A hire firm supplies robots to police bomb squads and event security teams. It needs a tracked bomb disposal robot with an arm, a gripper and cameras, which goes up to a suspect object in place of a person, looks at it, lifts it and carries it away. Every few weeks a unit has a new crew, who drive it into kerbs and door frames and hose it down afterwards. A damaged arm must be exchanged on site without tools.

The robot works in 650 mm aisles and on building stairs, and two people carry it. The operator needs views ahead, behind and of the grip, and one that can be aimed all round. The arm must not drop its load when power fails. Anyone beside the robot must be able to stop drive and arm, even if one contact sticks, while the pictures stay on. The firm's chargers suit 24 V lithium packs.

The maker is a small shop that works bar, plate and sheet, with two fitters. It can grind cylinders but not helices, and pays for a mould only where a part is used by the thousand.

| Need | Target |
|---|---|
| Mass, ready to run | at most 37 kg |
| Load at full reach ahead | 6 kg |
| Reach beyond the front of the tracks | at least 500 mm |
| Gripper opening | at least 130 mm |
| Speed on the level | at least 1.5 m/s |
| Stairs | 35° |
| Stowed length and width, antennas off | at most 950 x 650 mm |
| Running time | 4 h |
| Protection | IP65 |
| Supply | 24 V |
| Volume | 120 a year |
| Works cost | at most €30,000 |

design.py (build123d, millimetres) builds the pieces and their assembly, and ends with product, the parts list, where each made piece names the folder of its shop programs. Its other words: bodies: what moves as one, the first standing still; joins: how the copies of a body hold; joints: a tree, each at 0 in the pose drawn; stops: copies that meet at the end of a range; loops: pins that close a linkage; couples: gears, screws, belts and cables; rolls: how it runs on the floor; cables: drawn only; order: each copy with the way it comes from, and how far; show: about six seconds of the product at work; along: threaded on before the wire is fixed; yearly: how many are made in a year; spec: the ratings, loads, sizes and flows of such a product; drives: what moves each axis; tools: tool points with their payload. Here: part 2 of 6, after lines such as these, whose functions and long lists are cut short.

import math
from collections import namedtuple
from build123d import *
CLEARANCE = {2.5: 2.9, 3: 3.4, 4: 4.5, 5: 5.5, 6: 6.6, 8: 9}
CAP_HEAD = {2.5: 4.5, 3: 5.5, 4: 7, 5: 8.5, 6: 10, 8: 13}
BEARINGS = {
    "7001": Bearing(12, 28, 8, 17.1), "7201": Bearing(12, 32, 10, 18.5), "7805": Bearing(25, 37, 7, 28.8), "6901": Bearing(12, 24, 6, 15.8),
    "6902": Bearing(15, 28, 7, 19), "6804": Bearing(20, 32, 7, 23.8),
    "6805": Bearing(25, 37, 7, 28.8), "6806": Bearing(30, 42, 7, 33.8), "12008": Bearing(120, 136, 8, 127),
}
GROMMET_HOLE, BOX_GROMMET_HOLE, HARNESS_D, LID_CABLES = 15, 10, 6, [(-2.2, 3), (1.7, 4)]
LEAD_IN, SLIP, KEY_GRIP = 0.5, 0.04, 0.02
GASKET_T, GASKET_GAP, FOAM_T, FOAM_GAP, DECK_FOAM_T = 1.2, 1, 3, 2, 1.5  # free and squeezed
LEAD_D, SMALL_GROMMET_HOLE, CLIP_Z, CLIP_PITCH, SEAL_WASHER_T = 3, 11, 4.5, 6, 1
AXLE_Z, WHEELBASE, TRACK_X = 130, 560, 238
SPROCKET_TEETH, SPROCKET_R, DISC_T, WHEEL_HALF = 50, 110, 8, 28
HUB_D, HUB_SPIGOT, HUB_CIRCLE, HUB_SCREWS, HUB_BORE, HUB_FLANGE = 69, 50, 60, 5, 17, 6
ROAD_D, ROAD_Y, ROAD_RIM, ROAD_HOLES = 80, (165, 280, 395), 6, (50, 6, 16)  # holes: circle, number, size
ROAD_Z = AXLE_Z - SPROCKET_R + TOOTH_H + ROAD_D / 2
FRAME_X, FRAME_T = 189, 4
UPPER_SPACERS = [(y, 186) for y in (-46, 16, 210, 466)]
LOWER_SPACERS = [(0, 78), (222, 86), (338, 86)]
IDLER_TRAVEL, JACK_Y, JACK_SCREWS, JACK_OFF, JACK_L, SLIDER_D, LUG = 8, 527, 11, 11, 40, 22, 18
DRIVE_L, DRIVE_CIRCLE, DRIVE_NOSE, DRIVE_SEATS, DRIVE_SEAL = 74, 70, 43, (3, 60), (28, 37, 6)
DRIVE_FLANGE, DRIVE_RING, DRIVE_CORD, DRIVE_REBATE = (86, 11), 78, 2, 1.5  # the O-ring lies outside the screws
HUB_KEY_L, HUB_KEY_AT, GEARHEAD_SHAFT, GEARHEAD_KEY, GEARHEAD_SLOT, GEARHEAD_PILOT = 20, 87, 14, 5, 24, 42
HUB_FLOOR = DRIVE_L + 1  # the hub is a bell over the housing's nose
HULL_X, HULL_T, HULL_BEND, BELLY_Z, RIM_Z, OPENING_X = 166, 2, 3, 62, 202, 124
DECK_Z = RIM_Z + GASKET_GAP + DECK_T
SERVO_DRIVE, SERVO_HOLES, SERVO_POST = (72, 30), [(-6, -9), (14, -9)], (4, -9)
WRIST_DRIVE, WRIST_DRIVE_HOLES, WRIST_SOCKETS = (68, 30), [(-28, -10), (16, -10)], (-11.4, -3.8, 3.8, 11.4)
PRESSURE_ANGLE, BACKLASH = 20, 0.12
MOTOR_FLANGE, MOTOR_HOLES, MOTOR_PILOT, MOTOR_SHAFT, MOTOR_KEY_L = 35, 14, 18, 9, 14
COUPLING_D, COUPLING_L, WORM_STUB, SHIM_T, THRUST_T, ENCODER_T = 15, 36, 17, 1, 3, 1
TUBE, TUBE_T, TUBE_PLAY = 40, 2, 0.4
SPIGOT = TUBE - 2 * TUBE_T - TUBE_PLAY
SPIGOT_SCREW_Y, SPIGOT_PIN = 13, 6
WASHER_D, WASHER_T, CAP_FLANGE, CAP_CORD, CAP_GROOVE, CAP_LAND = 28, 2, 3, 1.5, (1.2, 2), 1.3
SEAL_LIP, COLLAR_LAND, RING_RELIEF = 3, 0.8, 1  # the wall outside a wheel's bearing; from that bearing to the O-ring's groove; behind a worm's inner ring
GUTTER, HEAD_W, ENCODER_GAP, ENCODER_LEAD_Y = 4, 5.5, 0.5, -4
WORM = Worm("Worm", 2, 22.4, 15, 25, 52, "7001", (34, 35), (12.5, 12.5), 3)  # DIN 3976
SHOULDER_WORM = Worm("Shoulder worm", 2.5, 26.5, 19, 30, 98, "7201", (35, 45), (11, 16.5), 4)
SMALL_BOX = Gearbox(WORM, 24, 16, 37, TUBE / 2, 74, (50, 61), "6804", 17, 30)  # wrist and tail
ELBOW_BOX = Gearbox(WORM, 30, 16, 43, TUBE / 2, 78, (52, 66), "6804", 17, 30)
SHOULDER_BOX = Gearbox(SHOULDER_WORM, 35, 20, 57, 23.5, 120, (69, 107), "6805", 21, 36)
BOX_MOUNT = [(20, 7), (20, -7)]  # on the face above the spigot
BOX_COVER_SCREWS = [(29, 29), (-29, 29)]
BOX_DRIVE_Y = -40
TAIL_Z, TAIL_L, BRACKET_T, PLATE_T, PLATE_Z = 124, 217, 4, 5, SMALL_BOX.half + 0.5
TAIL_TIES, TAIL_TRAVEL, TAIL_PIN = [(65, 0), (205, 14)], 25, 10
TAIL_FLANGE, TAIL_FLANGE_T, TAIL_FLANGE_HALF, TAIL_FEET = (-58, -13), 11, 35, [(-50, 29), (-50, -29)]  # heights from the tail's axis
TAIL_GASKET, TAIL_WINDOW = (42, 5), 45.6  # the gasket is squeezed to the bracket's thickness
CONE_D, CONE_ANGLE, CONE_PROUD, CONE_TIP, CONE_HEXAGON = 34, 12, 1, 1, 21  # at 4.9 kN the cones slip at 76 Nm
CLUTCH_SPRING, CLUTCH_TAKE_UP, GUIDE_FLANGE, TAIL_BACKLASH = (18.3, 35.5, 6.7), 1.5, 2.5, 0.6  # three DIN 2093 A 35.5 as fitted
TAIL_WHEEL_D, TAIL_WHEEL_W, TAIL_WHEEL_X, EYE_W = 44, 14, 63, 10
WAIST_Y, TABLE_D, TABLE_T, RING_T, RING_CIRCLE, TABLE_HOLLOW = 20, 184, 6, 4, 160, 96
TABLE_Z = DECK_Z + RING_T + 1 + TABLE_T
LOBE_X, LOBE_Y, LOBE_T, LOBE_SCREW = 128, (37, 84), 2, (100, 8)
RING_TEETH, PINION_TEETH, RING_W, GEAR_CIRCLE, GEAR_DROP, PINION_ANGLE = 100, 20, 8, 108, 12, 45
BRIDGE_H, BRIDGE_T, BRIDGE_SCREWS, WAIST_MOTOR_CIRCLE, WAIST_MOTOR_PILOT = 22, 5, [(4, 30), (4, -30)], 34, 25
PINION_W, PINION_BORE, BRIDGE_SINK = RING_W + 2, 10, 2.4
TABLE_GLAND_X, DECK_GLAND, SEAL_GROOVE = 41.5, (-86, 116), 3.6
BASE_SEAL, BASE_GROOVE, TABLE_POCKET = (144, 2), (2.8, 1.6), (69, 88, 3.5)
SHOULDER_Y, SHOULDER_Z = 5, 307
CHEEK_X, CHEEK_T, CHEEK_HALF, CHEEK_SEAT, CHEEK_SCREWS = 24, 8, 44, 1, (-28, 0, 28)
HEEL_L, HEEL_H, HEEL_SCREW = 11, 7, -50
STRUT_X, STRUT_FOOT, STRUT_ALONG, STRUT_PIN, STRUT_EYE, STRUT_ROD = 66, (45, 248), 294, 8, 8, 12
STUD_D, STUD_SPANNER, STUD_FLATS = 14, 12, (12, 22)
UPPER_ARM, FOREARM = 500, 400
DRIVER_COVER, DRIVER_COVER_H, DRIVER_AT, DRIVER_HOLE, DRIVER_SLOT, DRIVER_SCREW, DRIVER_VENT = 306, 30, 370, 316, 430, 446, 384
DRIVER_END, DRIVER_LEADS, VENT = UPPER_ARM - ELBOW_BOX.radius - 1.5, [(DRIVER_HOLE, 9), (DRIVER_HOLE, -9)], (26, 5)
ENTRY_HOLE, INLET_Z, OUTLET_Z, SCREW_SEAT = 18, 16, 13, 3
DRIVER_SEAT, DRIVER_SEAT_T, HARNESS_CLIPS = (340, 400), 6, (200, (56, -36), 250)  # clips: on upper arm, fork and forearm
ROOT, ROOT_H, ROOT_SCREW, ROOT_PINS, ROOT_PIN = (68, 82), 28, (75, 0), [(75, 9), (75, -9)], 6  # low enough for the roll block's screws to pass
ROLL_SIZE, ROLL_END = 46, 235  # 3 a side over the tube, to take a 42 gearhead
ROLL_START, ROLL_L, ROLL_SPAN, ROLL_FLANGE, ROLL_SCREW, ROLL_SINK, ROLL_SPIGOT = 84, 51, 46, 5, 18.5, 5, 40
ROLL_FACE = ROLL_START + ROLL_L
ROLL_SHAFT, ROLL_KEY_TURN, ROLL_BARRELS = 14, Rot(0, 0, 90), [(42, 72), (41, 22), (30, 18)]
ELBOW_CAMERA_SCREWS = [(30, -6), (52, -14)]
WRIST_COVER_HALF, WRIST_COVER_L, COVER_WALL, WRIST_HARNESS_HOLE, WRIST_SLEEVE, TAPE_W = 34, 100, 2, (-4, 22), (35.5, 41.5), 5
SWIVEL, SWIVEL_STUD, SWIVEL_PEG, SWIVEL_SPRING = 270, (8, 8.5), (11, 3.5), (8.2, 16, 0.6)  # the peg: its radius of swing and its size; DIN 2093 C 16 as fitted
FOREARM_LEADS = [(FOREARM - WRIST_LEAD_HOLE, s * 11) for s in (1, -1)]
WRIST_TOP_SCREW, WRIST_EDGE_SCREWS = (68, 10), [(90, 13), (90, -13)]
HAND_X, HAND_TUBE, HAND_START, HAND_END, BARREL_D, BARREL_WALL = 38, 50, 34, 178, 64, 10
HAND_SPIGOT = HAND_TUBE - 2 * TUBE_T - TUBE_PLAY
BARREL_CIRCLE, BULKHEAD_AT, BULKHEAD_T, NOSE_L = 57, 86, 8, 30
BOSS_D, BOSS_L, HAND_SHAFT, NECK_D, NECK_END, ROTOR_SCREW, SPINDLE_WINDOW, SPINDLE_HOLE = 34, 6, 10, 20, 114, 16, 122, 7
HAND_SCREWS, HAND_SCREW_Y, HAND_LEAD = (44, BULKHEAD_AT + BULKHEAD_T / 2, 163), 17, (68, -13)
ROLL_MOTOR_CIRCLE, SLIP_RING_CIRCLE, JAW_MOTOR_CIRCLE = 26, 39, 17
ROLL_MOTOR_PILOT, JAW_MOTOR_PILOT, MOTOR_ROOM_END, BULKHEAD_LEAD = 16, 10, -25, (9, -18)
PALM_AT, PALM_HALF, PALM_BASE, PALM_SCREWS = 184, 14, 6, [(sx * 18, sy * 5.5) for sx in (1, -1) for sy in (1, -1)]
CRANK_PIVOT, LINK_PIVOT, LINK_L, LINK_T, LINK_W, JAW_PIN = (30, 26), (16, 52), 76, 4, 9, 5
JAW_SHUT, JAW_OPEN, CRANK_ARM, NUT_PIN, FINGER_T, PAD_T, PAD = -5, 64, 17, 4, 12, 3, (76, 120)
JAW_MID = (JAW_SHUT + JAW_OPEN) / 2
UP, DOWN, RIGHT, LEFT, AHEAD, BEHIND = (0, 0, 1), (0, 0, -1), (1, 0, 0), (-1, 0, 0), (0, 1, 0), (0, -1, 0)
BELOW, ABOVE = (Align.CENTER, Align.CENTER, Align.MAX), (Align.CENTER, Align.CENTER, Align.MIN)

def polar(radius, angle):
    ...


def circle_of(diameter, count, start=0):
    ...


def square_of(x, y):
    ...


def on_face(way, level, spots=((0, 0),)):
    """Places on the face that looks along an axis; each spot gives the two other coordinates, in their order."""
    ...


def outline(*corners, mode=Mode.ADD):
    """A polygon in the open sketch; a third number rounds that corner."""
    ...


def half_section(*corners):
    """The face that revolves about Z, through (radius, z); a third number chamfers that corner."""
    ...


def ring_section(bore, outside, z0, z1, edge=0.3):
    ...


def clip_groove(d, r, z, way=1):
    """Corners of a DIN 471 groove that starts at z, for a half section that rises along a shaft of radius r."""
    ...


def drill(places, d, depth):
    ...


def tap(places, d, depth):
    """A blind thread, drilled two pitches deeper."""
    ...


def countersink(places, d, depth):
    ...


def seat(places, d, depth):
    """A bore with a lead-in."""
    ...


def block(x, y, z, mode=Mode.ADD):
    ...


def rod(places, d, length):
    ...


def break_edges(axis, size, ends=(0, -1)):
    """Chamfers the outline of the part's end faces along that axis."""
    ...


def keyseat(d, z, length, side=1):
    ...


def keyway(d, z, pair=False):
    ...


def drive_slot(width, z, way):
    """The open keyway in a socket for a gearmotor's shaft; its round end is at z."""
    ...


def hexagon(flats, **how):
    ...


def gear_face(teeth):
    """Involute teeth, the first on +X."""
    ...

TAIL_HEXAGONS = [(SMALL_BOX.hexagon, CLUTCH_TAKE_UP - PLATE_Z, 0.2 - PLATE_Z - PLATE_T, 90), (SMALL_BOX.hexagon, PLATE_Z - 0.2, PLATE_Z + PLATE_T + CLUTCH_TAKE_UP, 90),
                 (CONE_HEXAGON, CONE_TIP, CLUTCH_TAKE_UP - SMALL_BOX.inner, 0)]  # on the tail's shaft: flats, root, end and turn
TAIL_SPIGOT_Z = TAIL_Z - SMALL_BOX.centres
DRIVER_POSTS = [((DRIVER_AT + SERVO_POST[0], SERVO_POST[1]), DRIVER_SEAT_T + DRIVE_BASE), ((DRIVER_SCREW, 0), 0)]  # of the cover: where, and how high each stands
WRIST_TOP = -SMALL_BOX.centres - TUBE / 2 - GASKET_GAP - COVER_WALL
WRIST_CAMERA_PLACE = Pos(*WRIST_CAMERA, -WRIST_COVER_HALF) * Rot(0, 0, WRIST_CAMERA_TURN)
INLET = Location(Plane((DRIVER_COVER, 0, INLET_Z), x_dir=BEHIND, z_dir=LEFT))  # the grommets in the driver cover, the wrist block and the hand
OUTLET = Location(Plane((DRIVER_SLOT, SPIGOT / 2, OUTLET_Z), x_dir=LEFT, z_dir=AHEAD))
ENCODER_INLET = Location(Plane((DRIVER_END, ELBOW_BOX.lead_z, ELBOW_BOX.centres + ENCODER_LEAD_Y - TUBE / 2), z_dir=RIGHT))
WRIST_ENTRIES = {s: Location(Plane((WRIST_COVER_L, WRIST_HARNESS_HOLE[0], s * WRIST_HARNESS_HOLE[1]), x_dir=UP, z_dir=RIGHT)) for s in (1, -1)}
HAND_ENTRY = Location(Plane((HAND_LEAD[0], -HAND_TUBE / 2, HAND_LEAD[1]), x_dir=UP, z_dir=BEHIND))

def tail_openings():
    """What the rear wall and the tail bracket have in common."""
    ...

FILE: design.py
def make_side_frame():
    """A truss between the hull's spacers and the wheels' axles."""
    a, *_, c = UPPER_SPACERS
    with BuildPart() as frame:
        with BuildSketch():
            outline((a[0] - 11, a[1] + 11, 10), (c[0] + 5, c[1] + 11, 20), (WHEELBASE + 26, AXLE_Z + 22, 12), (WHEELBASE + 26, AXLE_Z - 18, 12),
                    (ROAD_Y[2] + 5, ROAD_Z - 15, 20), (ROAD_Y[0] - 5, ROAD_Z - 15, 20), (-20, 66, 16), (-44, AXLE_Z - 20, 20))
            outline((46, 183, 5), (186, 183, 5), (144, 70, 6), (46, 76, 6), mode=Mode.SUBTRACT)
            outline((208, 174, 4), (268, 100, 4), (178, 100, 4), mode=Mode.SUBTRACT)
            outline((226, 183, 4), (438, 183, 4), (370, 100, 6), (292, 100, 6), mode=Mode.SUBTRACT)
            outline((462, 174, 6), (508, 152, 5), (508, 112, 5), (404, 78, 5), (386, 90, 5), mode=Mode.SUBTRACT)
            with Locations((WHEELBASE, AXLE_Z)):
                SlotCenterToCenter(2 * IDLER_TRAVEL, 14.3, mode=Mode.SUBTRACT)
        extrude(amount=FRAME_T)
        drill(on_face(UP, FRAME_T, [(0, AXLE_Z)]), DRIVE_NOSE + 0.3, FRAME_T)
        drill(on_face(UP, FRAME_T, [(y, AXLE_Z + z) for y, z in circle_of(DRIVE_CIRCLE, 4)]), CLEARANCE[5], FRAME_T)
        drill(on_face(UP, FRAME_T, UPPER_SPACERS + LOWER_SPACERS), CLEARANCE[6], FRAME_T)
        drill(on_face(UP, FRAME_T, [(y, ROAD_Z) for y in ROAD_Y]), 10.3, FRAME_T)
        drill(on_face(UP, FRAME_T, [(JACK_Y, AXLE_Z + s * JACK_SCREWS) for s in (1, -1)]), CLEARANCE[4], FRAME_T)
    return frame.part


def make_frame_spacer():
    with BuildPart() as spacer:
        revolve(ring_section(6, 14, 0, FRAME_X - HULL_X, LEAD_IN))
    return spacer.part


def make_housing_spacer():
    return parted_ring(CLEARANCE[5], 12, FRAME_X - HULL_X - DRIVE_FLANGE[1])


def make_drive_housing():
    """Screwed to both hull and side frame; its outer bearing lies inside the sprocket. z = 0 is the hull's side."""
    race, rim, flange, (inner, outer) = BEARINGS["6805"], DRIVE_FLANGE[0] / 2, DRIVE_FLANGE[1], DRIVE_SEATS
    bore, pilot = race.seat / 2, GEARHEAD_PILOT / 2
    with BuildPart() as housing:
        revolve(half_section((pilot, 0, LEAD_IN), (DRIVE_RING / 2, 0), (DRIVE_RING / 2, DRIVE_REBATE), (rim, DRIVE_REBATE), (rim, flange, 1), (DRIVE_NOSE / 2, flange, 2),
                             (DRIVE_NOSE / 2, DRIVE_L, 1), (bore, DRIVE_L, LEAD_IN), (bore, outer), (bore - 1.5, outer), (bore - 1.5, inner + race.width), (bore, inner + race.width),
                             (bore, inner, LEAD_IN), (pilot, inner)))
        tap(on_face(DOWN, 0, circle_of(DRIVE_CIRCLE, 4, 45)), 5, 7)
        drill(on_face(UP, flange, circle_of(DRIVE_CIRCLE, 4)), 5, flange)
    return housing.part


def make_drive_shaft():
    """Its socket takes the gearhead's 14 mm keyed shaft; z = 0 is the hull's side."""
    race, (inner, outer), r = BEARINGS["6805"], DRIVE_SEATS, HUB_BORE / 2 - SLIP / 4
    end, bore, journal, land = TRACK_X + WHEEL_HALF - HULL_X - 0.5, GEARHEAD_SHAFT / 2 + 0.01, race.journal / 2, DRIVE_SEAL[0] / 2
    waist = [(journal, GEARHEAD_SLOT + 6), (9.5, GEARHEAD_SLOT + 6), (9.5, outer - 2), (journal, outer - 2)]
    with BuildPart() as shaft:
        revolve(half_section((0, 36), (bore, 36), (bore, 0, 0.3), (journal, 0, 0.3), *clip_groove(race.bore, journal, inner, -1), *waist, (journal, outer + race.width),
                             (land, outer + race.width), (land, HUB_FLOOR, LEAD_IN), (r, HUB_FLOOR), (r, end, LEAD_IN), (0, end)))
        tap(on_face(UP, end), 6, 14)
        keyseat(HUB_BORE, HUB_KEY_AT, HUB_KEY_L)
        drive_slot(GEARHEAD_KEY, GEARHEAD_SLOT, -1)
    return shaft.part


def parted_ring(bore, outside, length):
    with BuildPart() as ring:
        revolve(half_section((bore / 2, 0), (outside / 2, 0), (outside / 2, length, 0.3), (bore / 2, length, 0.3)))
    return ring.part


def make_end_washer():
    return parted_ring(CLEARANCE[6], WASHER_D, WASHER_T)


# ================================================================ worm gearboxes
# The wheel turns about Z; the worm lies along X below it, and its motor is on +X.
def spigot_screws(g, level):
    spots = [(x, y - g.centres) for x, y in g.screws]
    return on_face(UP, level, spots) + on_face(DOWN, -level, spots)


def spigot_pins(g, level):
    return on_face(UP, level, [(x, y - g.centres) for x, y in g.pins])


def gear_case(g, *upper, foot=None):
    """The case with its spigot and all that it hides; upper: its outline from the spigot over the wheel."""
    w, foot, floor, worm = g.worm, foot or -g.centres - TUBE / 2, -g.inner, [(-g.centres, 0)]
    with BuildSketch(Plane.XY.offset(-g.half)) as side:
        outline((w.back, foot, 2), (g.radius, foot), *upper, (w.back, w.plate[0] / 2 + 3 - g.centres, 8))
    extrude(side.sketch, amount=2 * g.half)
    block((g.radius, g.face), (-g.centres - SPIGOT / 2, -g.centres + SPIGOT / 2), (-SPIGOT / 2, SPIGOT / 2))
    break_edges(Axis.X, 0.8, [-1])
    drill(on_face(UP, g.half), 2 * g.cavity + 13.4, CAP_FLANGE)
    seat(on_face(UP, g.half - CAP_FLANGE), 2 * g.cavity, g.half - CAP_FLANGE - floor)
    with BuildSketch(Plane.XY.offset(floor)) as gutter:  # room for the encoder's read head
        Circle(g.cavity - 0.3)
        Circle(g.race.outside / 2 + 1.5, mode=Mode.SUBTRACT)
    extrude(gutter.sketch, amount=-GUTTER, mode=Mode.SUBTRACT)
    seat(on_face(UP, floor), g.race.seat, g.race.width)
    seat(on_face(DOWN, -g.half), g.mouth, SEAL_LIP)
    tap(on_face(UP, g.half - CAP_FLANGE, g.cap_screws), 2.5, 6)
    seat(on_face(LEFT, w.back, worm), w.race.outside + 0.02, w.span + w.race.width - w.back)
    drill(on_face(LEFT, w.span + w.race.width, worm), w.race.outside - 5, RING_RELIEF)  # the floor bears on the outer ring only
    tap(on_face(LEFT, w.back, [(y - g.centres, z) for y, z in square_of(*w.holes)]), w.screw, 8)
    seat(on_face(RIGHT, g.face, worm), MOTOR_PILOT, g.face - w.span)
    tap(on_face(RIGHT, g.face, [(y - g.centres, z) for y, z in square_of(MOTOR_HOLES, MOTOR_HOLES)]), 3, 7)
    drill(on_face(RIGHT, g.face, [(ENCODER_LEAD_Y, g.lead_z)]), LEAD_D + 0.2, g.face - g.cavity + 3)  # the encoder's lead is potted in it


def tube_fixings(g):
    tap(spigot_screws(g, SPIGOT / 2), 5, 7.5)
    drill(spigot_pins(g, SPIGOT / 2), SPIGOT_PIN - 0.02, SPIGOT)


def make_small_gear_case():
    """The wrist's."""
    g, r = SMALL_BOX, SMALL_BOX.radius
    with BuildPart() as case:
        gear_case(g, (r, r, 10), (-r, r, 10), (-r, -6, 10))
        tube_fixings(g)
        tap(on_face(BEHIND, -g.centres - SPIGOT / 2, [WRIST_TOP_SCREW]), 4, 8)
        for s in (1, -1):
            tap(on_face((0, 0, s), s * g.half, BOX_COVER_SCREWS + [(x, y + BOX_DRIVE_Y) for x, y in WRIST_DRIVE_HOLES]), 3, 7)
    return case.part


def make_tail_case():
    """Its cap is on the left. The flange covers the gasket, and takes the two low screws that hold it when the tail props the robot."""
    g, r, (low, high) = SMALL_BOX, SMALL_BOX.radius, TAIL_FLANGE
    with BuildPart() as case:
        gear_case(g, (r, r, 10), (-r, r, 10), (-r, -6, 10), foot=low)
        for s in (1, -1):
            with BuildSketch(Plane.XY.offset(s * g.half)):
                outline((r, low), (r, high), (r - 3.5, high), (r - TAIL_FLANGE_T, high - 12), (r - TAIL_FLANGE_T, low))
            extrude(amount=s * (TAIL_FLANGE_HALF - g.half))
        tap(on_face(RIGHT, r, BOX_MOUNT), 5, 10)
        drill(on_face(RIGHT, r, TAIL_FEET), 6, TAIL_FLANGE_T)
        mirror(about=Plane.XY, mode=Mode.REPLACE)
    return case.part


def make_elbow_case():
    g, r = ELBOW_BOX, ELBOW_BOX.radius
    with BuildPart() as case:
        gear_case(g, (r, r, 30), (-r, r, 38), (-r, -11, 16))
        tube_fixings(g)
        tap(on_face(AHEAD, SPIGOT / 2 - g.centres, [(UPPER_ARM - DRIVER_SCREW, 0)]), 3, 4.5)
    return case.part


def make_shoulder_case():
    g, r = SHOULDER_BOX, SHOULDER_BOX.radius
    with BuildPart() as case:
        gear_case(g, (r, -22, 8), (72, -10, 6), (72, 42, 6), (46, r + 1.5, 8), (38, r + 1.5, 1), (35, r, 8), (-27, r, 8), (-r, 27, 8), (-r, -19, 12))
        tube_fixings(g)
    return case.part


def gear_cap(g):
    """Closes the wheel's room and holds the second bearing; z as in the case."""
    flange, seat_r, pilot = g.half - CAP_FLANGE, g.race.seat / 2, g.cavity - SLIP / 2
    root, low = g.cavity - CAP_GROOVE[0], flange - CAP_GROOVE[1]
    with BuildPart() as cap:
        revolve(half_section((seat_r, g.inner, LEAD_IN), (seat_r + 4, g.inner, LEAD_IN), (seat_r + 4, low - CAP_LAND), (pilot, low - CAP_LAND, 0.3), (pilot, low), (root, low), (root, flange),
                             (g.cavity + 6.5, flange), (g.cavity + 6.5, g.half), (g.mouth / 2, g.half, LEAD_IN), (g.mouth / 2, g.outer), (seat_r, g.outer)))
        countersink(on_face(UP, g.half, g.cap_screws), 2.5, CAP_FLANGE)
    return cap.part


def make_small_gear_cap():
    return gear_cap(SMALL_BOX)


def make_elbow_cap():
    return gear_cap(ELBOW_BOX)


def make_shoulder_cap():
    return gear_cap(SHOULDER_BOX)


def worm_shaft(w):
    """Single start, right hand, about Z; its lead angle is just over 5 degrees."""
    # case-hardened, with ground journals; the flanks are polished, as no grinder here follows a helix
    slope, gap, start = math.tan(math.radians(PRESSURE_ANGLE)), w.lead / 4 + 0.05, -3 * w.lead
    journal, stub, back, shoulder = (w.race.bore + 0.01) / 2, MOTOR_SHAFT / 2, 0.3 - w.span - w.race.width, w.end - WORM_STUB  # m5
    half = [(w.tip, w.half), (7.5, w.half), (7.5, w.span), (journal, w.span)]
    with BuildPart() as turn:
        with BuildLine():
            Helix(w.lead, w.lead, w.d / 2, center=(0, 0, start))
        with BuildSketch(Plane.XZ):
            outline(*((r, start + s * (gap + (r - w.d / 2) * slope)) for r, s in ((w.root, -1), (w.tip + 0.5, -1), (w.tip + 0.5, 1), (w.root, 1))))
        sweep(is_frenet=True)
    with BuildPart() as worm:
        revolve(half_section((0, back), (journal, back, LEAD_IN), *((r, -z) for r, z in reversed(half)), *half, (journal, shoulder, 0.3), (stub, shoulder), (stub, w.end, LEAD_IN), (0, w.end)))
        fillet([edge for edge in worm.edges().filter_by(GeomType.CIRCLE) if edge.radius < w.root and abs(edge.arc_center.Z) < w.half + 1], 1)  # against cracks in the quench
        for k in range(6):
            add(Pos(0, 0, k * w.lead) * turn.part, mode=Mode.SUBTRACT)
        keyseat(MOTOR_SHAFT, w.end - WORM_STUB / 2, MOTOR_KEY_L)
    return worm.part


def make_worm():
    return worm_shaft(WORM)


def make_shoulder_worm():
    return worm_shaft(SHOULDER_WORM)


def make_worm_coupling():
    with BuildPart() as muff:
        revolve(ring_section(MOTOR_SHAFT + 0.03, COUPLING_D, 0, COUPLING_L, LEAD_IN))
        keyway(MOTOR_SHAFT, (0, COUPLING_L))
    return muff.part


def thrust_plate(w):
    """Shuts the worm's bore, and preloads its two bearings through a shim."""
    with BuildPart() as plate:
        with BuildSketch():
            RectangleRounded(*w.plate, 3)
        extrude(amount=THRUST_T)
        countersink(on_face(UP, THRUST_T, square_of(*w.holes)), w.screw, THRUST_T)
    return plate.part


def make_worm_plate():
    return thrust_plate(WORM)


def make_shoulder_worm_plate():
    return thrust_plate(SHOULDER_WORM)


def tooth_gap(g, z, backlash):
    """The gap on +X that the worm rolls out of its wheel, in the plane at that height."""
    w, slope, flanks = g.worm, math.tan(math.radians(PRESSURE_ANGLE)), []
    deep, shallow = math.sqrt((w.tip + 0.2 * w.module) ** 2 - z * z), w.d / 2 - 1.25 * w.module  # from the worm's axis
    for s in (1, -1):
        flank = []
        for reach in (deep + (shallow - deep) * k / 4 for k in range(5)):
            r = math.hypot(reach, z)
            along = w.module / 2 * math.atan2(z, reach) + s * (w.lead / 4 + backlash / 4 - (r - w.d / 2) * slope)
            contact = (reach - w.d / 2) / (w.module / 2 * z / r ** 2 + s * slope * reach / r)
            flank.append(Vector(g.centres - reach, contact).rotate(Axis.Z, math.degrees((along - contact) / g.pitch)))
        flanks.append([p + (0, 0, z) for p in (flank[0].normalized() * (g.centres - deep), *flank)])
    a, b = flanks
    return Face(Wire([Edge.make_line(b[0], a[0]), Edge.make_line(*a[:2]), Edge.make_spline(a[1:]), Edge.make_line(a[-1], b[-1]), Edge.make_spline(b[:0:-1]), Edge.make_line(b[1], b[0])]))


def wheel_hub(g):
    """Corners of a hub's half section, from the bore over its end."""
    return (g.race.bore / 2, g.inner, 0.3), (g.race.ring / 2 - 0.2, g.inner), (g.race.ring / 2 - 0.2, g.inner - 0.6), (g.hub / 2, g.inner - 0.6)


def wheel_web(g, thickness):
    face, hub, rim = g.width / 2, g.hub / 2 + 1.5, g.pitch - 3 * g.worm.module
    return (g.hub / 2, face), (hub, face), (hub, thickness / 2, 1), (rim, thickness / 2, 1), (rim, face)


def worm_wheel(g, *inside, keyed=True, backlash=BACKLASH):
    """Its throat wraps the worm, so that the flanks touch along a line. inside: the half section from the bore to the rim."""
    half = [*inside, (g.rim, g.width / 2, 1)]
    with BuildPart() as gap:
        loft([tooth_gap(g, (g.width / 2 + 0.2) * k / 3, backlash) for k in range(-3, 4)])
    with BuildPart() as wheel:
        revolve(half_section(*half, *((r, -z, *c) for r, z, *c in reversed(half))))
        Torus(g.centres, g.worm.d / 2 - g.worm.module, mode=Mode.SUBTRACT)
        with PolarLocations(0, g.teeth, 180 / g.teeth):
            add(gap.part, mode=Mode.SUBTRACT)
        if keyed:
            keyway(g.race.bore, (-g.inner, g.inner), pair=True)
    return wheel.part


def make_small_worm_wheel():
    g = SMALL_BOX
    return worm_wheel(g, *wheel_hub(g), (g.hub / 2, g.width / 2))


def cone_radius(z):
    return CONE_D / 2 - (SMALL_BOX.width / 2 - z) * math.tan(math.radians(CONE_ANGLE))


def make_tail_worm_wheel():
    """It has no key: two cones grip it, and slip when the tail is knocked. Its backlash lets it follow them as they wear."""
    g = SMALL_BOX._replace(width=SMALL_BOX.width - 2 * CONE_PROUD)
    return worm_wheel(g, (cone_radius(0.2), 0.2), (cone_radius(g.width / 2), g.width / 2), keyed=False, backlash=TAIL_BACKLASH)


def make_clutch_cone():
    """Stays against its bearing, and carries the encoder's ring; the tail's shaft slides in its hexagon."""
    g, bore = SMALL_BOX, CONE_HEXAGON / 2 - 0.2
    with BuildPart() as cone:
        revolve(half_section((bore, g.inner), *wheel_hub(g)[1:], (g.hub / 2, g.width / 2), (CONE_D / 2, g.width / 2), (cone_radius(CONE_TIP), CONE_TIP), (bore, CONE_TIP)))
        with BuildSketch():
            hexagon(CONE_HEXAGON)
        extrude(amount=g.inner, mode=Mode.SUBTRACT)
    return cone.part


def make_tail_shaft():
    """The clutch's second cone is turned on it. The springs pull it toward -Z; it slides in bearings, collars and bars, and each shoulder stands back by the take-up."""
    g, r, nose = SMALL_BOX, SMALL_BOX.race.bore / 2 - 0.007, SMALL_BOX.race.ring / 2 - 0.2  # g6
    (_, low, *_), (_, high, *_), _ = TAIL_HEXAGONS
    with BuildPart() as shaft:
        revolve(half_section((0, low), (r, low, 0.15), (r, CONE_TIP), (cone_radius(CONE_TIP), CONE_TIP), (CONE_D / 2, g.width / 2), (nose, g.width / 2), (nose, g.inner),
                             (r, g.inner), (r, high, 0.15), (0, high)))
        for flats, root, end, turn in TAIL_HEXAGONS:
            with BuildSketch(Plane.XY.offset(root)):
                hexagon(flats - SLIP, rotation=turn)
            extrude(amount=end - root)
        break_edges(Axis.Z, LEAD_IN)
        tap(on_face(DOWN, TAIL_HEXAGONS[0][2]) + on_face(UP, TAIL_HEXAGONS[1][2]), 6, 14)
    return shaft.part


def make_clutch_washer():
    return parted_ring(SMALL_BOX.race.bore, CLUTCH_SPRING[1] + 0.5, WASHER_T)  # under the springs' rim


def make_spring_guide():
    """Centres the clutch's springs; the screw that sets them lies in it."""
    r, neck, hole, room = CLUTCH_SPRING[0] / 2 - 0.15, CLUTCH_SPRING[2], CLEARANCE[6] / 2, CAP_HEAD[6] / 2 + 0.5
    top = neck + GUIDE_FLANGE
    with BuildPart() as guide:
        revolve(half_section((hole, 0), (r, 0, LEAD_IN), (r, neck), (r + 2.5, neck), (r + 2.5, top, LEAD_IN), (room, top), (room, top - 6), (hole, top - 6)))
    return guide.part


def make_elbow_worm_wheel():
    g = ELBOW_BOX
    return worm_wheel(g, *wheel_hub(g), *wheel_web(g, 6))


def make_shoulder_worm_wheel():
    g = SHOULDER_BOX
    return worm_wheel(g, *wheel_hub(g), *wheel_web(g, 6))


def joint_shaft(g, lower, upper):
    """Each end is (where its plate starts, the plate's thickness); a hexagon drives the plate."""
    with BuildPart() as shaft:
        z0, z1, r = 0.2 - lower[0], upper[0] - 0.2, g.race.journal / 2
        revolve(half_section((0, z0), (r, z0, 0.15), (r, z1, 0.15), (0, z1)))
        for s, (start, thickness) in ((-1, lower), (1, upper)):
            if thickness:
                with BuildSketch(Plane.XY.offset(s * (start - 0.2))):
                    hexagon(g.hexagon - SLIP, rotation=90)
                extrude(amount=s * thickness)
                break_edges(Axis.Z, LEAD_IN, [-1 if s > 0 else 0])
            tap(on_face((0, 0, s), s * (start - 0.2 + thickness)), 6, 10)
            keyseat(g.race.bore, 0, key_length(g), s)
    return shaft.part


def key_length(g):
    return round(2 * g.inner - 2)


def make_fork_shaft():
    """The elbow's."""
    return joint_shaft(ELBOW_BOX, (PLATE_Z, PLATE_T), (PLATE_Z, PLATE_T))


def make_wrist_shaft():
    return joint_shaft(SMALL_BOX, (PLATE_Z, 0), (HAND_X - BOSS_L, BARREL_WALL))


def make_shoulder_shaft():
    return joint_shaft(SHOULDER_BOX, (CHEEK_X, CHEEK_T), (CHEEK_X, CHEEK_T))


def sleeve(bore, outside, length):
    with BuildPart() as part:
        revolve(ring_section(bore, outside, 0, length, 0.2))
    return part.part


def seal_collar(g, end):
    """From a bearing's inner ring out to that face. Its O-ring runs in the mouth of the case or cap."""
    bore, nose, rim, root = (g.race.bore + SLIP) / 2, g.race.ring / 2 - 0.1, g.mouth / 2 - 0.1, g.mouth / 2 - CAP_GROOVE[0]
    low, high, length = COLLAR_LAND, COLLAR_LAND + CAP_GROOVE[1], end - g.outer
    with BuildPart() as collar:
        revolve(half_section((bore, 0), (nose, 0), (nose, 0.2), (rim, 0.2), (rim, low), (root, low), (root, high), (rim, high), (rim, length), (bore, length)))
    return collar.part


def make_shaft_collar():
    return seal_collar(ELBOW_BOX, PLATE_Z)


def make_wrist_collar():
    return seal_collar(SMALL_BOX, HAND_X - BOSS_L)


def make_shoulder_collar():
    return seal_collar(SHOULDER_BOX, CHEEK_X)


def box_tube(size, start, end):
    """A length of box section along X."""
    with BuildSketch(Plane.YZ.offset(start)) as section:
        RectangleRounded(size, size, TUBE_T)
        Rectangle(size - 2 * TUBE_T, size - 2 * TUBE_T, mode=Mode.SUBTRACT)
    extrude(section.sketch, amount=end - start)


def spigot_holes(g, axis, way):
    """In a tube, for the gear case at x = axis. The pins' holes are reamed with the spigot in place, so that the joint has no play."""
    for spots, d in ((g.screws, CLEARANCE[5]), (g.pins, SPIGOT_PIN - 0.02)):
        drill(on_face(UP, TUBE / 2, [(axis + way[0] * x, way[1] * y) for x, y in spots]), d, TUBE)


# ================================================================ tail
def make_tail_bracket():
    """Its legs stand each side of the gasket, and set the squeeze."""
    foot, leg, window, top = TAIL_Z + TAIL_FLANGE[0], TAIL_FLANGE_HALF + 1, TAIL_WINDOW / 2, TAIL_SPIGOT_Z + TAIL_WINDOW / 2
    half = [(window, top, 3), (window, foot, 1), (leg, foot, 3), (leg, top, 6), (26, top + 14, 6), (26, 150, 10), (42, 186, 3)]
    with BuildPart() as bracket:
        with BuildSketch():
            outline(*half, *((-x, *rest) for x, *rest in reversed(half)))
            tail_openings()
        extrude(amount=BRACKET_T)
    return bracket.part


def make_tail_gasket():
    with BuildPart() as gasket:  # round the spigot, between the case's flange and the rear wall
        with BuildSketch():
            RectangleRounded(TAIL_GASKET[0], TAIL_GASKET[0], 3)
            Rectangle(SPIGOT, SPIGOT, mode=Mode.SUBTRACT)
        extrude(amount=TAIL_GASKET[1])
    return gasket.part

def make_tail_bar():
    with BuildPart() as bar:
        with BuildSketch():
            outline((-16, -16, 15), (TAIL_L + 12, -11, 10), (TAIL_L + 12, 10, 10), (TAIL_TIES[1][0] + 4, 23, 8), (175, 12, 30), (-16, 16, 15))
            with Locations((TAIL_L - TAIL_TRAVEL / 2, 0)):
                SlotCenterToCenter(TAIL_TRAVEL, TAIL_PIN + 0.3, mode=Mode.SUBTRACT)
            with Locations(*((x, 0) for x in (38, 88, 113, 138, 163))):
                SlotOverall(18, 10, mode=Mode.SUBTRACT)
            hexagon(SMALL_BOX.hexagon, mode=Mode.SUBTRACT)
        extrude(amount=PLATE_T)
        drill(on_face(UP, PLATE_T, TAIL_TIES), CLEARANCE[5], PLATE_T)
    return bar.part


def make_tail_tie():
    with BuildPart() as tie:
        revolve(half_section((0, -PLATE_Z), (TAIL_PIN / 2, -PLATE_Z, LEAD_IN), (TAIL_PIN / 2, PLATE_Z, LEAD_IN), (0, PLATE_Z)))
        tap(on_face(UP, PLATE_Z) + on_face(DOWN, -PLATE_Z), 5, 10)
    return tie.part


def make_tail_axle():
    clip, r = TAIL_WHEEL_X + TAIL_WHEEL_W / 2 + 0.2, TAIL_PIN / 2
    with BuildPart() as axle:
        revolve(half_section((0, -clip - 3), (r, -clip - 3, LEAD_IN), *clip_groove(TAIL_PIN, r, -clip, -1), *clip_groove(TAIL_PIN, r, clip), (r, clip + 3, LEAD_IN), (0, clip + 3)))
    return axle.part


def make_strut_spacer():
    return sleeve(TAIL_PIN + 0.1, 14, PLATE_Z - EYE_W / 2 - 0.2)


def make_axle_sleeve():
    return sleeve(TAIL_PIN + 0.1, 14, TAIL_WHEEL_X - TAIL_WHEEL_W / 2 - PLATE_Z - PLATE_T - 0.4)


def make_tail_wheel():
    half, bore = TAIL_WHEEL_W / 2, TAIL_PIN / 2 + 0.1
    with BuildPart() as wheel:
        revolve(half_section((bore, -half, LEAD_IN), (TAIL_WHEEL_D / 2, -half, 2.5), (TAIL_WHEEL_D / 2, half, 2.5), (bore, half, LEAD_IN)))
    return wheel.part


# ================================================================ turntable; z = 0 is the deck's top
def make_base_ring():
    """Clamps the slewing bearing's outer ring; the O-ring runs in its bore, and its lobe stiffens the deck over the turntable's motor."""
    with BuildPart() as ring:
        with BuildSketch():
            outline(polar(TABLE_D / 2 - 2, -25), (LOBE_X, LOBE_Y[0], 8), (LOBE_X, LOBE_Y[1], 8), (0, LOBE_Y[1]))
            Circle(TABLE_D / 2)
            fillet([v for v in vertices() if abs(math.hypot(v.X, v.Y) - TABLE_D / 2) < 0.01], 10)
            Circle(65, mode=Mode.SUBTRACT)
        extrude(amount=LOBE_T)
        revolve(half_section((65, 0), (TABLE_D / 2, 0), (TABLE_D / 2, RING_T, 1), (65, RING_T, LEAD_IN)))
        countersink(on_face(UP, RING_T, circle_of(RING_CIRCLE, 8, 22.5)), 4, RING_T)
        drill(on_face(UP, LOBE_T, [LOBE_SCREW]), CLEARANCE[4], LOBE_T)
    return ring.part


def under_cheeks(*rows):
    return [(s * (CHEEK_X + CHEEK_T / 2), y) for s in (1, -1) for y in rows]


def make_turntable():
    race, top = BEARINGS["12008"], TABLE_Z - DECK_Z
    under, foot = top - TABLE_T, 0.2 - race.width
    with BuildPart() as table:
        revolve(half_section((0, under), (TABLE_HOLLOW / 2, under), (TABLE_HOLLOW / 2, foot, LEAD_IN), (race.journal / 2, foot, LEAD_IN), (race.journal / 2, 0),
                             (62.5, 0), (62.5, SEAL_GROOVE), (64.6, SEAL_GROOVE), (64.6, under), (TABLE_D / 2, under, LEAD_IN), (TABLE_D / 2, top, 2), (0, top)))
        tap(on_face(DOWN, foot, circle_of(GEAR_CIRCLE, 8, 22.5)), 5, 10)
        with BuildSketch(Plane.XY.offset(under)):  # the brim is hollow below
            Circle(TABLE_POCKET[1])
            Circle(TABLE_POCKET[0], mode=Mode.SUBTRACT)
        extrude(amount=TABLE_POCKET[2], mode=Mode.SUBTRACT)
        with BuildSketch(Plane.XY.offset(top)):  # seats of the cheeks
            with Locations(*under_cheeks(-HEEL_L / 2)):
                SlotCenterToCenter(2 * CHEEK_HALF + HEEL_L, CHEEK_T + 0.2, rotation=90)
        extrude(amount=-CHEEK_SEAT, mode=Mode.SUBTRACT)
        drill(on_face(UP, top, under_cheeks(*CHEEK_SCREWS)), CLEARANCE[5], TABLE_T)
        tap(on_face(UP, top - CHEEK_SEAT, under_cheeks(HEEL_SCREW)), 4, 6.5)
        drill(on_face(UP, top, [(TABLE_GLAND_X, 0), (-TABLE_GLAND_X, 0)]), 12, TABLE_T)
    return table.part


def make_ring_gear():
    """Clamps the slewing bearing's inner ring; z = 0 is that ring's underside."""
    pilot = TABLE_HOLLOW / 2 - 0.06
    with BuildPart() as gear:
        extrude(Pos(0, 0, -GEAR_DROP) * gear_face(RING_TEETH), amount=RING_W, dir=UP)
        drill(on_face(UP, 0), 100, GEAR_DROP)
        revolve(half_section((45, -GEAR_DROP, LEAD_IN), (62.5, -GEAR_DROP), (62.5, 0), (pilot, 0), (pilot, 3, LEAD_IN), (45, 3)))
        drill(on_face(UP, 0, circle_of(GEAR_CIRCLE, 8, 22.5)), CLEARANCE[5], GEAR_DROP)
    return gear.part


def make_pinion():
    with BuildPart() as pinion:
        extrude(gear_face(PINION_TEETH), amount=PINION_W, dir=UP)
        seat(on_face(UP, PINION_W), PINION_BORE, PINION_W)
        keyway(PINION_BORE, (0, PINION_W))
    return pinion.part


def make_motor_bridge():
    """Hangs the turntable's gearmotor under the deck; z = 0 is the motor's face."""
    with BuildPart() as bridge:
        with BuildSketch():
            outline((-21, -18, 6), (-3, -37, 4), (12, -37, 4), (21, -14, 6), (21, 14, 6), (12, 37, 4), (-3, 37, 4), (-21, 18, 6))
        extrude(amount=BRIDGE_H)
        block((-21, 21), (-23, 23), (BRIDGE_T, BRIDGE_H), Mode.SUBTRACT)
        seat(on_face(DOWN, 0), WAIST_MOTOR_PILOT, BRIDGE_T)
        countersink(on_face(UP, BRIDGE_T, circle_of(WAIST_MOTOR_CIRCLE, 4, 45)), 4, BRIDGE_T)
        drill(on_face(UP, BRIDGE_H, BRIDGE_SCREWS), CLEARANCE[4], BRIDGE_H)
        drill(on_face(DOWN, 0, BRIDGE_SCREWS), 8, BRIDGE_SINK)
    return bridge.part


def make_shoulder_cheek():
    """About the shoulder's axis; X is forward."""
    foot, middle = TABLE_Z - CHEEK_SEAT - SHOULDER_Z, WAIST_Y - SHOULDER_Y
    with BuildPart() as cheek:
        with BuildSketch():
            rear = middle - CHEEK_HALF
            outline((rear, foot + HEEL_H, 1.5), (rear - HEEL_L, foot + HEEL_H), (rear - HEEL_L, foot), (middle + CHEEK_HALF, foot), (middle + CHEEK_HALF, foot + 34, 14), (16, 22, 18), (-21, 22, 18))
            with Locations((4, -46)):
                SlotOverall(36, 26, rotation=90, mode=Mode.SUBTRACT)
            hexagon(SHOULDER_BOX.hexagon, mode=Mode.SUBTRACT)
        extrude(amount=CHEEK_T)
        drill(on_face(UP, CHEEK_T, [(STRUT_FOOT[0] - SHOULDER_Y, STRUT_FOOT[1] - SHOULDER_Z)]), 8, CHEEK_T)
        tap(on_face(BEHIND, foot, [(middle + y, CHEEK_T / 2) for y in CHEEK_SCREWS]), 5, 13)
        drill(on_face(BEHIND, foot, [(middle + HEEL_SCREW, CHEEK_T / 2)]), CLEARANCE[4], HEEL_H)
    return cheek.part


def strut_end(z):
    """From a gas spring's inner face: its journal and an M6 end."""
    end = z + STRUT_EYE + 0.4
    return (STRUT_PIN / 2, z), (STRUT_PIN / 2, end, 0.2), (3, end), (3, end + 8, 0.6), (0, end + 8)


def make_strut_stud():
    """The foot of a gas spring; z = 0 is the cheek's outer face."""
    collar = STRUT_X - STRUT_EYE / 2 - 0.2 - CHEEK_X - CHEEK_T
    with BuildPart() as stud:
        revolve(half_section((0, -CHEEK_T - 0.4), (4, -CHEEK_T - 0.4, 0.6), (4, -2), (3.1, -2), (3.1, 0), (STUD_D / 2, 0), (STUD_D / 2, collar, LEAD_IN), *strut_end(collar)))
        for s in (1, -1):  # spanner flats
            block((s * STUD_SPANNER / 2, s * STUD_D), (-STUD_D, STUD_D), STUD_FLATS, Mode.SUBTRACT)
    return stud.part


def make_strut_rod():
    """Crosses the upper arm and carries both gas springs."""
    shoulder = STRUT_X - STRUT_EYE / 2 - 0.2
    half = [(STRUT_ROD / 2, shoulder, 0.3), *strut_end(shoulder)]
    with BuildPart() as cross:
        revolve(half_section(*((r, -z, *c) for r, z, *c in reversed(half)), *half))
    return cross.part


def make_strut_sleeve():
    return sleeve(STRUT_ROD + 0.1, STRUT_ROD + 3, STRUT_X - STRUT_EYE / 2 - 0.2 - TUBE / 2)


# ================================================================ arm; X runs along each link, Y is up
def make_upper_arm_tube():
    with BuildPart() as tube:
        box_tube(TUBE, SHOULDER_BOX.radius, UPPER_ARM - ELBOW_BOX.radius)
        spigot_holes(SHOULDER_BOX, 0, (1, 1))
        spigot_holes(ELBOW_BOX, UPPER_ARM, (-1, 1))
        drill(on_face(UP, TUBE / 2, [(STRUT_ALONG, 0)]), STRUT_ROD + 0.1, TUBE)
        drill(on_face(AHEAD, TUBE / 2, DRIVER_LEADS), SMALL_GROMMET_HOLE, TUBE_T)
        drill(on_face(AHEAD, TUBE / 2, [(DRIVER_SCREW, 0)]), CLEARANCE[3], TUBE_T)
    return tube.part


def make_driver_seat():
    """Bonded on the upper arm, whose wall is too thin for threads; z = 0 is the tube's top."""
    with BuildPart() as strip:
        with BuildSketch():
            with Locations((sum(DRIVER_SEAT) / 2, 0)):
                RectangleRounded(DRIVER_SEAT[1] - DRIVER_SEAT[0], SERVO_DRIVE[1], 3)
        extrude(amount=DRIVER_SEAT_T)
        drill(on_face(UP, DRIVER_SEAT_T, [(DRIVER_AT + x, y) for x, y in (*SERVO_HOLES, SERVO_POST)]), 3, DRIVER_SEAT_T)
    return strip.part


def make_driver_cover():
    """A dry box for the arm's servo drive. Its rim lies on a gasket, and its posts set the squeeze; z = 0 is the tube's top."""
    end, foot, top, w, half = DRIVER_END, GASKET_GAP, DRIVER_COVER_H, COVER_WALL, SPIGOT / 2
    with BuildPart() as cover:
        with BuildSketch(Plane.XZ):
            outline((DRIVER_COVER, foot), (DRIVER_COVER, top, 3), (366, top), (367, top - 2), (422, top - 2), (423, top - 4), (end, top - 4), (end, foot))
        extrude(amount=half, both=True)
        block((DRIVER_COVER + w, end - w), (w - half, half - w), (0, top - 4 - w), Mode.SUBTRACT)
        block((DRIVER_COVER + w, 420), (w - half, half - w), (0, top - 2 - w), Mode.SUBTRACT)
        with BuildSketch(Plane.XY.offset(top)):  # a membrane shuts the vent from inside
            with Locations((DRIVER_VENT, 0)):
                SlotOverall(*VENT, rotation=90)
        extrude(amount=-2 - w, mode=Mode.SUBTRACT)
        for spot, level in DRIVER_POSTS:
            rod(on_face(UP, level, [spot]), 10.5, top - 4 - level)
            drill(on_face(UP, top, [spot]), 7.5, top - SCREW_SEAT - level)
            drill(on_face(UP, top, [spot]), CLEARANCE[3], top)
        drill([INLET, OUTLET], ENTRY_HOLE, w)
        drill([ENCODER_INLET], CLEARANCE[5], w)
    return cover.part


def make_driver_gasket():
    w, half = COVER_WALL, SPIGOT / 2
    with BuildPart() as gasket:
        block((DRIVER_COVER, DRIVER_END), (-half, half), (0, DECK_FOAM_T))
        block((DRIVER_COVER + w, DRIVER_END - w), (w - half, half - w), (0, DECK_FOAM_T), Mode.SUBTRACT)
    return gasket.part


def make_fork_plate():
    y = -ELBOW_BOX.centres
    with BuildPart() as plate:
        with BuildSketch():
            outline((-19, 19, 17), (-19, -16, 17), (50, y - 2, 8), (ROOT[0] - 4, y - 2, 4), (ROOT[0] - 1, y - ROOT_H / 2 - 4, 3), (ROOT[1], y - ROOT_H / 2 - 4, 3),
                    (ROOT[1], y + ROLL_SIZE / 2 + 2, 3), (14, 19, 17))
            hexagon(ELBOW_BOX.hexagon, mode=Mode.SUBTRACT)
        extrude(amount=PLATE_T)
        drill(on_face(UP, PLATE_T, [(ROOT_SCREW[0], y)]), CLEARANCE[5], PLATE_T)
        drill(on_face(UP, PLATE_T, [(x, y + v) for x, v in ROOT_PINS]), ROOT_PIN - 0.02, PLATE_T)
        drill(on_face(UP, PLATE_T, ELBOW_CAMERA_SCREWS), 3, PLATE_T)
    return plate.part


def make_forearm_root():
    """The block between the fork plates, with the journal that the forearm rolls on; Z runs along the forearm."""
    race, clip = BEARINGS["7805"], ROLL_START + ROLL_SPAN
    end, bore, r = ROLL_FACE - 1.5, ROLL_SHAFT / 2 + 0.01, race.journal / 2
    with BuildPart() as root:
        with BuildSketch(Plane.XY.offset(ROOT[0])):
            RectangleRounded(2 * PLATE_Z, ROOT_H, 2)
            Circle(bore, mode=Mode.SUBTRACT)
        extrude(amount=ROOT[1] - ROOT[0])
        revolve(half_section((bore, ROOT[1]), (r + 1, ROOT[1]), (r + 1, ROLL_START), (r, ROLL_START), *clip_groove(race.bore, r, clip), (r, end, 0.3), (bore, end, 0.3)))
        with Locations(ROLL_KEY_TURN):
            keyway(ROLL_SHAFT, (ROOT[0], end))
        drill(on_face(RIGHT, PLATE_Z, [ROOT_SCREW[::-1]]), 5, 2 * PLATE_Z)
        drill(on_face(RIGHT, PLATE_Z, [(y, x) for x, y in ROOT_PINS]), ROOT_PIN - 0.02, 2 * PLATE_Z)
    return root.part


def bearing_block(size, race, length, span):
    """Holds two bearings whose outer faces are span apart."""
    Box(size, size, length, align=ABOVE)
    break_edges(Axis.Z, LEAD_IN)
    drill(on_face(UP, length), race.outside - 3, length)
    seat(on_face(DOWN, 0), race.seat, race.width)
    seat(on_face(UP, length), race.seat, length - span + race.width)


def make_roll_block():
    """Its angular-contact bearings stand back to back."""
    with BuildPart() as plug:
        bearing_block(ROLL_SIZE, BEARINGS["7805"], ROLL_L, ROLL_SPAN)
        drill(on_face(UP, ROLL_L, square_of(ROLL_SCREW, ROLL_SCREW)), CLEARANCE[5], ROLL_L)
        with BuildSketch():  # notches for the screws' heads
            with Locations(*square_of(ROLL_SIZE / 2, ROLL_SIZE / 2)):
                RectangleRounded(18.5, 18.5, 4.5)
        extrude(amount=ROLL_SINK, mode=Mode.SUBTRACT)
    return plug.part


def make_roll_housing():
    """Goes round the roll gearmotor; its spigot is bonded into the forearm's tube. z is measured from the elbow."""
    start = ROLL_FACE + ROLL_FLANGE
    with BuildPart() as housing:
        block((-ROLL_SIZE / 2, ROLL_SIZE / 2), (-ROLL_SIZE / 2, ROLL_SIZE / 2), (start, ROLL_END))
        with BuildSketch(Plane.XY.offset(ROLL_END)):
            RectangleRounded(SPIGOT + TUBE_PLAY / 2, SPIGOT + TUBE_PLAY / 2, 1)
        extrude(amount=ROLL_SPIGOT)
        break_edges(Axis.Z, LEAD_IN)
        seat(on_face(DOWN, start), ROLL_BARRELS[0][0] + 0.4, ROLL_END - start - 5)
        with BuildSketch(Plane.XY.offset(ROLL_END - 5)):
            RectangleRounded(SPIGOT - 2.8, SPIGOT - 2.8, 6.5)
        extrude(amount=ROLL_SPIGOT + 5, mode=Mode.SUBTRACT)
        tap(on_face(DOWN, start, square_of(ROLL_SCREW, ROLL_SCREW)), 5, 11)
    return housing.part


def make_forearm_tube():
    with BuildPart() as tube:
        box_tube(TUBE, ROLL_END, FOREARM - SMALL_BOX.radius)
        spigot_holes(SMALL_BOX, FOREARM, (-1, -1))
        drill(on_face(BEHIND, -TUBE / 2, FOREARM_LEADS), SMALL_GROMMET_HOLE, TUBE_T)
        for spots, d in (([WRIST_TOP_SCREW], CLEARANCE[4]), (WRIST_EDGE_SCREWS, 3)):
            drill(on_face(AHEAD, TUBE / 2, [(FOREARM - x, z) for x, z in spots]), d, TUBE_T)
    return tube.part


def wrist_outline(inset=0):
    """The wrist block from the side, in the gear case's coordinates."""
    r = SMALL_BOX.radius + 1 + COVER_WALL
    with BuildSketch() as side:
        outline((-r, WRIST_TOP, 4), (WRIST_COVER_L, WRIST_TOP, 4), (WRIST_COVER_L, 10, 6), (42, r, 10), (-r, r, 12))
        if inset:
            offset(amount=-inset)
    return side.sketch


def forearm_opening():
    """Where the wrist block closes on the foam tape round the forearm."""
    half, middle = TUBE / 2 + GASKET_GAP, -SMALL_BOX.centres
    block((WRIST_COVER_L - TAPE_W, WRIST_COVER_L), (middle - half, middle + half), (-half, half), Mode.SUBTRACT)


def wrist_cover(s):
    """One half of the dry box round the wrist's drives; s = 1 is the hand's side."""
    g, w, half, top, seam = SMALL_BOX, COVER_WALL, WRIST_COVER_HALF, WRIST_TOP, GASKET_GAP / 2
    extrude(Pos(0, 0, s * seam) * wrist_outline(), amount=half - seam, dir=(0, 0, s))
    break_edges(Axis.Z, 1.2, [-1 if s > 0 else 0])
    extrude(wrist_outline(w), amount=half - w, dir=(0, 0, s), mode=Mode.SUBTRACT)
    forearm_opening()
    face = on_face((0, 0, s), s * half, BOX_COVER_SCREWS)
    rod(on_face((0, 0, s), s * g.half, BOX_COVER_SCREWS), 10.5, half - g.half - 1)
    drill(face, 7.5, half - g.half - SCREW_SEAT)
    drill(face, CLEARANCE[3], half)
    drill([WRIST_ENTRIES[s]], GROMMET_HOLE, w)
    for spot, d in ((WRIST_TOP_SCREW, 4), *((spot, 3) for spot in WRIST_EDGE_SCREWS)):
        if s * spot[1] > 0:
            rod(on_face(AHEAD, top, [spot]), 8, w + GASKET_GAP)
            drill(on_face(BEHIND, top, [spot]), CLEARANCE[d], w + GASKET_GAP)


def make_left_wrist_cover():
    """The wrist camera swivels in its side, between the ends of a groove that the peg runs in."""
    with BuildPart() as cover:
        wrist_cover(-1)
        drill([WRIST_CAMERA_PLACE * p for p in on_face(DOWN, 0)], SWIVEL_STUD[0] + 0.3, COVER_WALL)
        rod([WRIST_CAMERA_PLACE * p for p in on_face(DOWN, 0, [(SWIVEL_PEG[0], 0)])], SWIVEL_PEG[1], SWIVEL_PEG[1])
    return cover.part


def make_right_wrist_cover():
    """Its sleeve goes round the wrist's shaft, and presses a gasket on the gear's cap."""
    foot = SMALL_BOX.half + GASKET_GAP
    with BuildPart() as cover:
        wrist_cover(1)
        rod(on_face(UP, foot), WRIST_SLEEVE[1], WRIST_COVER_HALF - foot)
        drill(on_face(UP, WRIST_COVER_HALF), WRIST_SLEEVE[0], WRIST_COVER_HALF)
    return cover.part


def make_wrist_gasket():
    with BuildPart() as gasket:  # in the seam of the wrist block
        extrude(wrist_outline() - wrist_outline(COVER_WALL), amount=DECK_FOAM_T, dir=UP)
        forearm_opening()
    return gasket.part


def make_sleeve_gasket():
    return plain_ring(*WRIST_SLEEVE, DECK_FOAM_T)


# ================================================================ hand
def barrel_screws(level):
    """In the hand's front and rear faces, where a driver passes the wrist block."""
    spots = [(HAND_SCREWS[0], s * HAND_SCREW_Y + 1) for s in (1, -1)]
    return on_face(AHEAD, level, spots) + on_face(BEHIND, -level, spots)


def make_hand_barrel():
    """Sits on the wrist shaft; X runs down the hand."""
    half, spigot, end = HAND_TUBE / 2, HAND_SPIGOT / 2, HAND_START + 20
    with BuildPart() as barrel:
        with BuildSketch(Plane.XY.offset(-half)) as side:
            Circle(BARREL_D / 2)
            with Locations((HAND_START / 2, 0)):
                Rectangle(HAND_START, HAND_TUBE)
            fillet([v for v in side.vertices() if 1 < v.X < HAND_START - 1 and abs(v.Y) > 1], 12)
        extrude(amount=HAND_TUBE)
        rod(on_face(DOWN, -half), BOSS_D, BOSS_L)
        block((HAND_START, end), (-spigot, spigot), (-spigot, spigot))
        break_edges(Axis.X, 0.8, [-1])
        seat(on_face(UP, half), 50, HAND_TUBE - BARREL_WALL)
        drill(on_face(UP, BARREL_WALL - half), WASHER_D + 1, BOSS_L)  # the end screw lies below the roll motor
        with BuildSketch(Plane.XY.offset(-half - BOSS_L)):
            hexagon(SMALL_BOX.hexagon)
        extrude(amount=BARREL_WALL, mode=Mode.SUBTRACT)
        with BuildSketch(Plane.YZ.offset(end)):  # for the gearhead, with the motor's lead beside it
            with Locations((0, 2.2)):
                SlotCenterToCenter(4.4, 33, rotation=90)
        extrude(amount=16 - end, mode=Mode.SUBTRACT)
        drill(on_face(RIGHT, end), 29.5, end - MOTOR_ROOM_END)
        tap(on_face(UP, half, circle_of(BARREL_CIRCLE, 3, 60)), 2.5, 6)
        tap(barrel_screws(spigot), 4, 7)
    return barrel.part


def make_barrel_cap():
    with BuildPart() as cap:
        revolve(half_section((0, -1.5), (24.9, -1.5, LEAD_IN), (24.9, 0), (BARREL_D / 2, 0), (BARREL_D / 2, 3, LEAD_IN), (0, 3)))
        countersink(on_face(UP, 3, circle_of(BARREL_CIRCLE, 3, 60)), 2.5, 3)
    return cap.part


def make_hand_tube():
    with BuildPart() as tube:
        box_tube(HAND_TUBE, HAND_START, HAND_END)
        drill(on_face(UP, HAND_TUBE / 2, [(x, s * HAND_SCREW_Y) for x in HAND_SCREWS[1:] for s in (1, -1)]), CLEARANCE[4], HAND_TUBE)
        drill(barrel_screws(HAND_TUBE / 2), CLEARANCE[4], TUBE_T)
        drill([HAND_ENTRY], GROMMET_HOLE, TUBE_T)
    return tube.part


def make_bulkhead():
    """Carries the roll gearmotor above and the slip ring below."""
    with BuildPart() as wall:
        Box(HAND_SPIGOT, HAND_SPIGOT, BULKHEAD_T, align=ABOVE)
        break_edges(Axis.Z, LEAD_IN)
        seat(on_face(DOWN, 0), ROLL_MOTOR_PILOT, BULKHEAD_T)
        countersink(on_face(UP, BULKHEAD_T, circle_of(ROLL_MOTOR_CIRCLE, 4, 45)), 3, BULKHEAD_T)
        drill(on_face(UP, BULKHEAD_T, circle_of(SLIP_RING_CIRCLE, 2)), 3, BULKHEAD_T)
        drill(on_face(UP, BULKHEAD_T, [BULKHEAD_LEAD]), CLEARANCE[5], BULKHEAD_T)
        for s in (1, -1):
            tap(on_face((s, 0, 0), s * HAND_SPIGOT / 2, [(v * HAND_SCREW_Y, BULKHEAD_T / 2) for v in (1, -1)]), 4, 7)
    return wall.part


def make_nose_block():
    with BuildPart() as plug:
        bearing_block(HAND_SPIGOT, BEARINGS["6806"], NOSE_L, NOSE_L)
        for s in (1, -1):
            tap(on_face((s, 0, 0), s * HAND_SPIGOT / 2, [(v * HAND_SCREW_Y, NOSE_L / 2) for v in (1, -1)]), 4, 7)
    return plug.part


def make_hand_spindle():
    """Hollow for the jaw motor; z is measured from the wrist's axis."""
    neck, floor, bore, r = BULKHEAD_AT + BULKHEAD_T + 1, NECK_END + 3, HAND_SHAFT / 2 + 0.01, BEARINGS["6806"].journal / 2
    with BuildPart() as spindle:
        revolve(half_section((bore, neck, 0.3), (NECK_D / 2, neck, LEAD_IN), (NECK_D / 2, NECK_END), (r, NECK_END, 1), *clip_groove(30, r, HAND_END - NOSE_L, -1),
                             (r, HAND_END), (16.5, HAND_END), (16.5, HAND_END + 1), (23, HAND_END + 1, LEAD_IN), (23, PALM_AT, LEAD_IN), (12.5, PALM_AT, LEAD_IN), (12.5, floor), (bore, floor)))
        keyway(HAND_SHAFT, (neck, floor))
        drill(on_face(UP, PALM_AT, PALM_SCREWS), 3, PALM_AT - HAND_END - 1)
        drill(on_face(AHEAD, r, [(0, SPINDLE_WINDOW)]), SPINDLE_HOLE, 5)  # the jaw motor's plug comes out here
    return spindle.part


def make_palm():
    """Z runs down the hand, X across the jaws."""
    gap = FINGER_T / 2 + LINK_T + 0.2
    half = [(24, 0), (CRANK_PIVOT[0] + 8, CRANK_PIVOT[1] - 2, 10), (LINK_PIVOT[0] + 5, LINK_PIVOT[1] + 7, 7)]
    with BuildPart() as palm:
        with BuildSketch(Plane.XZ):
            outline(*half, *((-x, *rest) for x, *rest in reversed(half)))
            with Locations((0, 36)):
                SlotOverall(30, 14, rotation=90, mode=Mode.SUBTRACT)
        extrude(amount=PALM_HALF, both=True)
        block((-40, 40), (-gap, gap), (PALM_BASE, 60), Mode.SUBTRACT)
        drill(on_face(UP, PALM_BASE), JAW_MOTOR_PILOT, PALM_BASE)
        countersink(on_face(UP, PALM_BASE, PALM_SCREWS), 3, PALM_BASE)
        countersink(on_face(UP, PALM_BASE, circle_of(JAW_MOTOR_CIRCLE, 2)), 2.5, PALM_BASE)
        drill(on_face(AHEAD, PALM_HALF, [(s * x, z) for x, z in (CRANK_PIVOT, LINK_PIVOT) for s in (1, -1)]), JAW_PIN - 0.02, 2 * PALM_HALF)
    return palm.part


def jaw_link(crank):
    """Turns about its origin; the finger's pin is pressed in on +Y."""
    with BuildPart() as link:
        with BuildSketch():
            with Locations((0, LINK_L / 2)):
                SlotCenterToCenter(LINK_L, LINK_W + 1, rotation=90)
            if crank:
                with Locations(Rot(0, 0, 180 + JAW_MID) * Pos(10.5, 0)):
                    SlotCenterToCenter(21, LINK_W + 1)
                with Locations(Rot(0, 0, 180 + JAW_MID) * Pos(CRANK_ARM + 2, 0)):
                    SlotCenterToCenter(4.4, NUT_PIN + 0.2, mode=Mode.SUBTRACT)
        extrude(amount=LINK_T)
        drill(on_face(UP, LINK_T), JAW_PIN + 0.03, LINK_T)
        drill(on_face(UP, LINK_T, [(0, LINK_L)]), JAW_PIN - 0.02, LINK_T)
    return link.part


def make_jaw_crank():
    return jaw_link(True)


def make_jaw_link():
    return jaw_link(False)
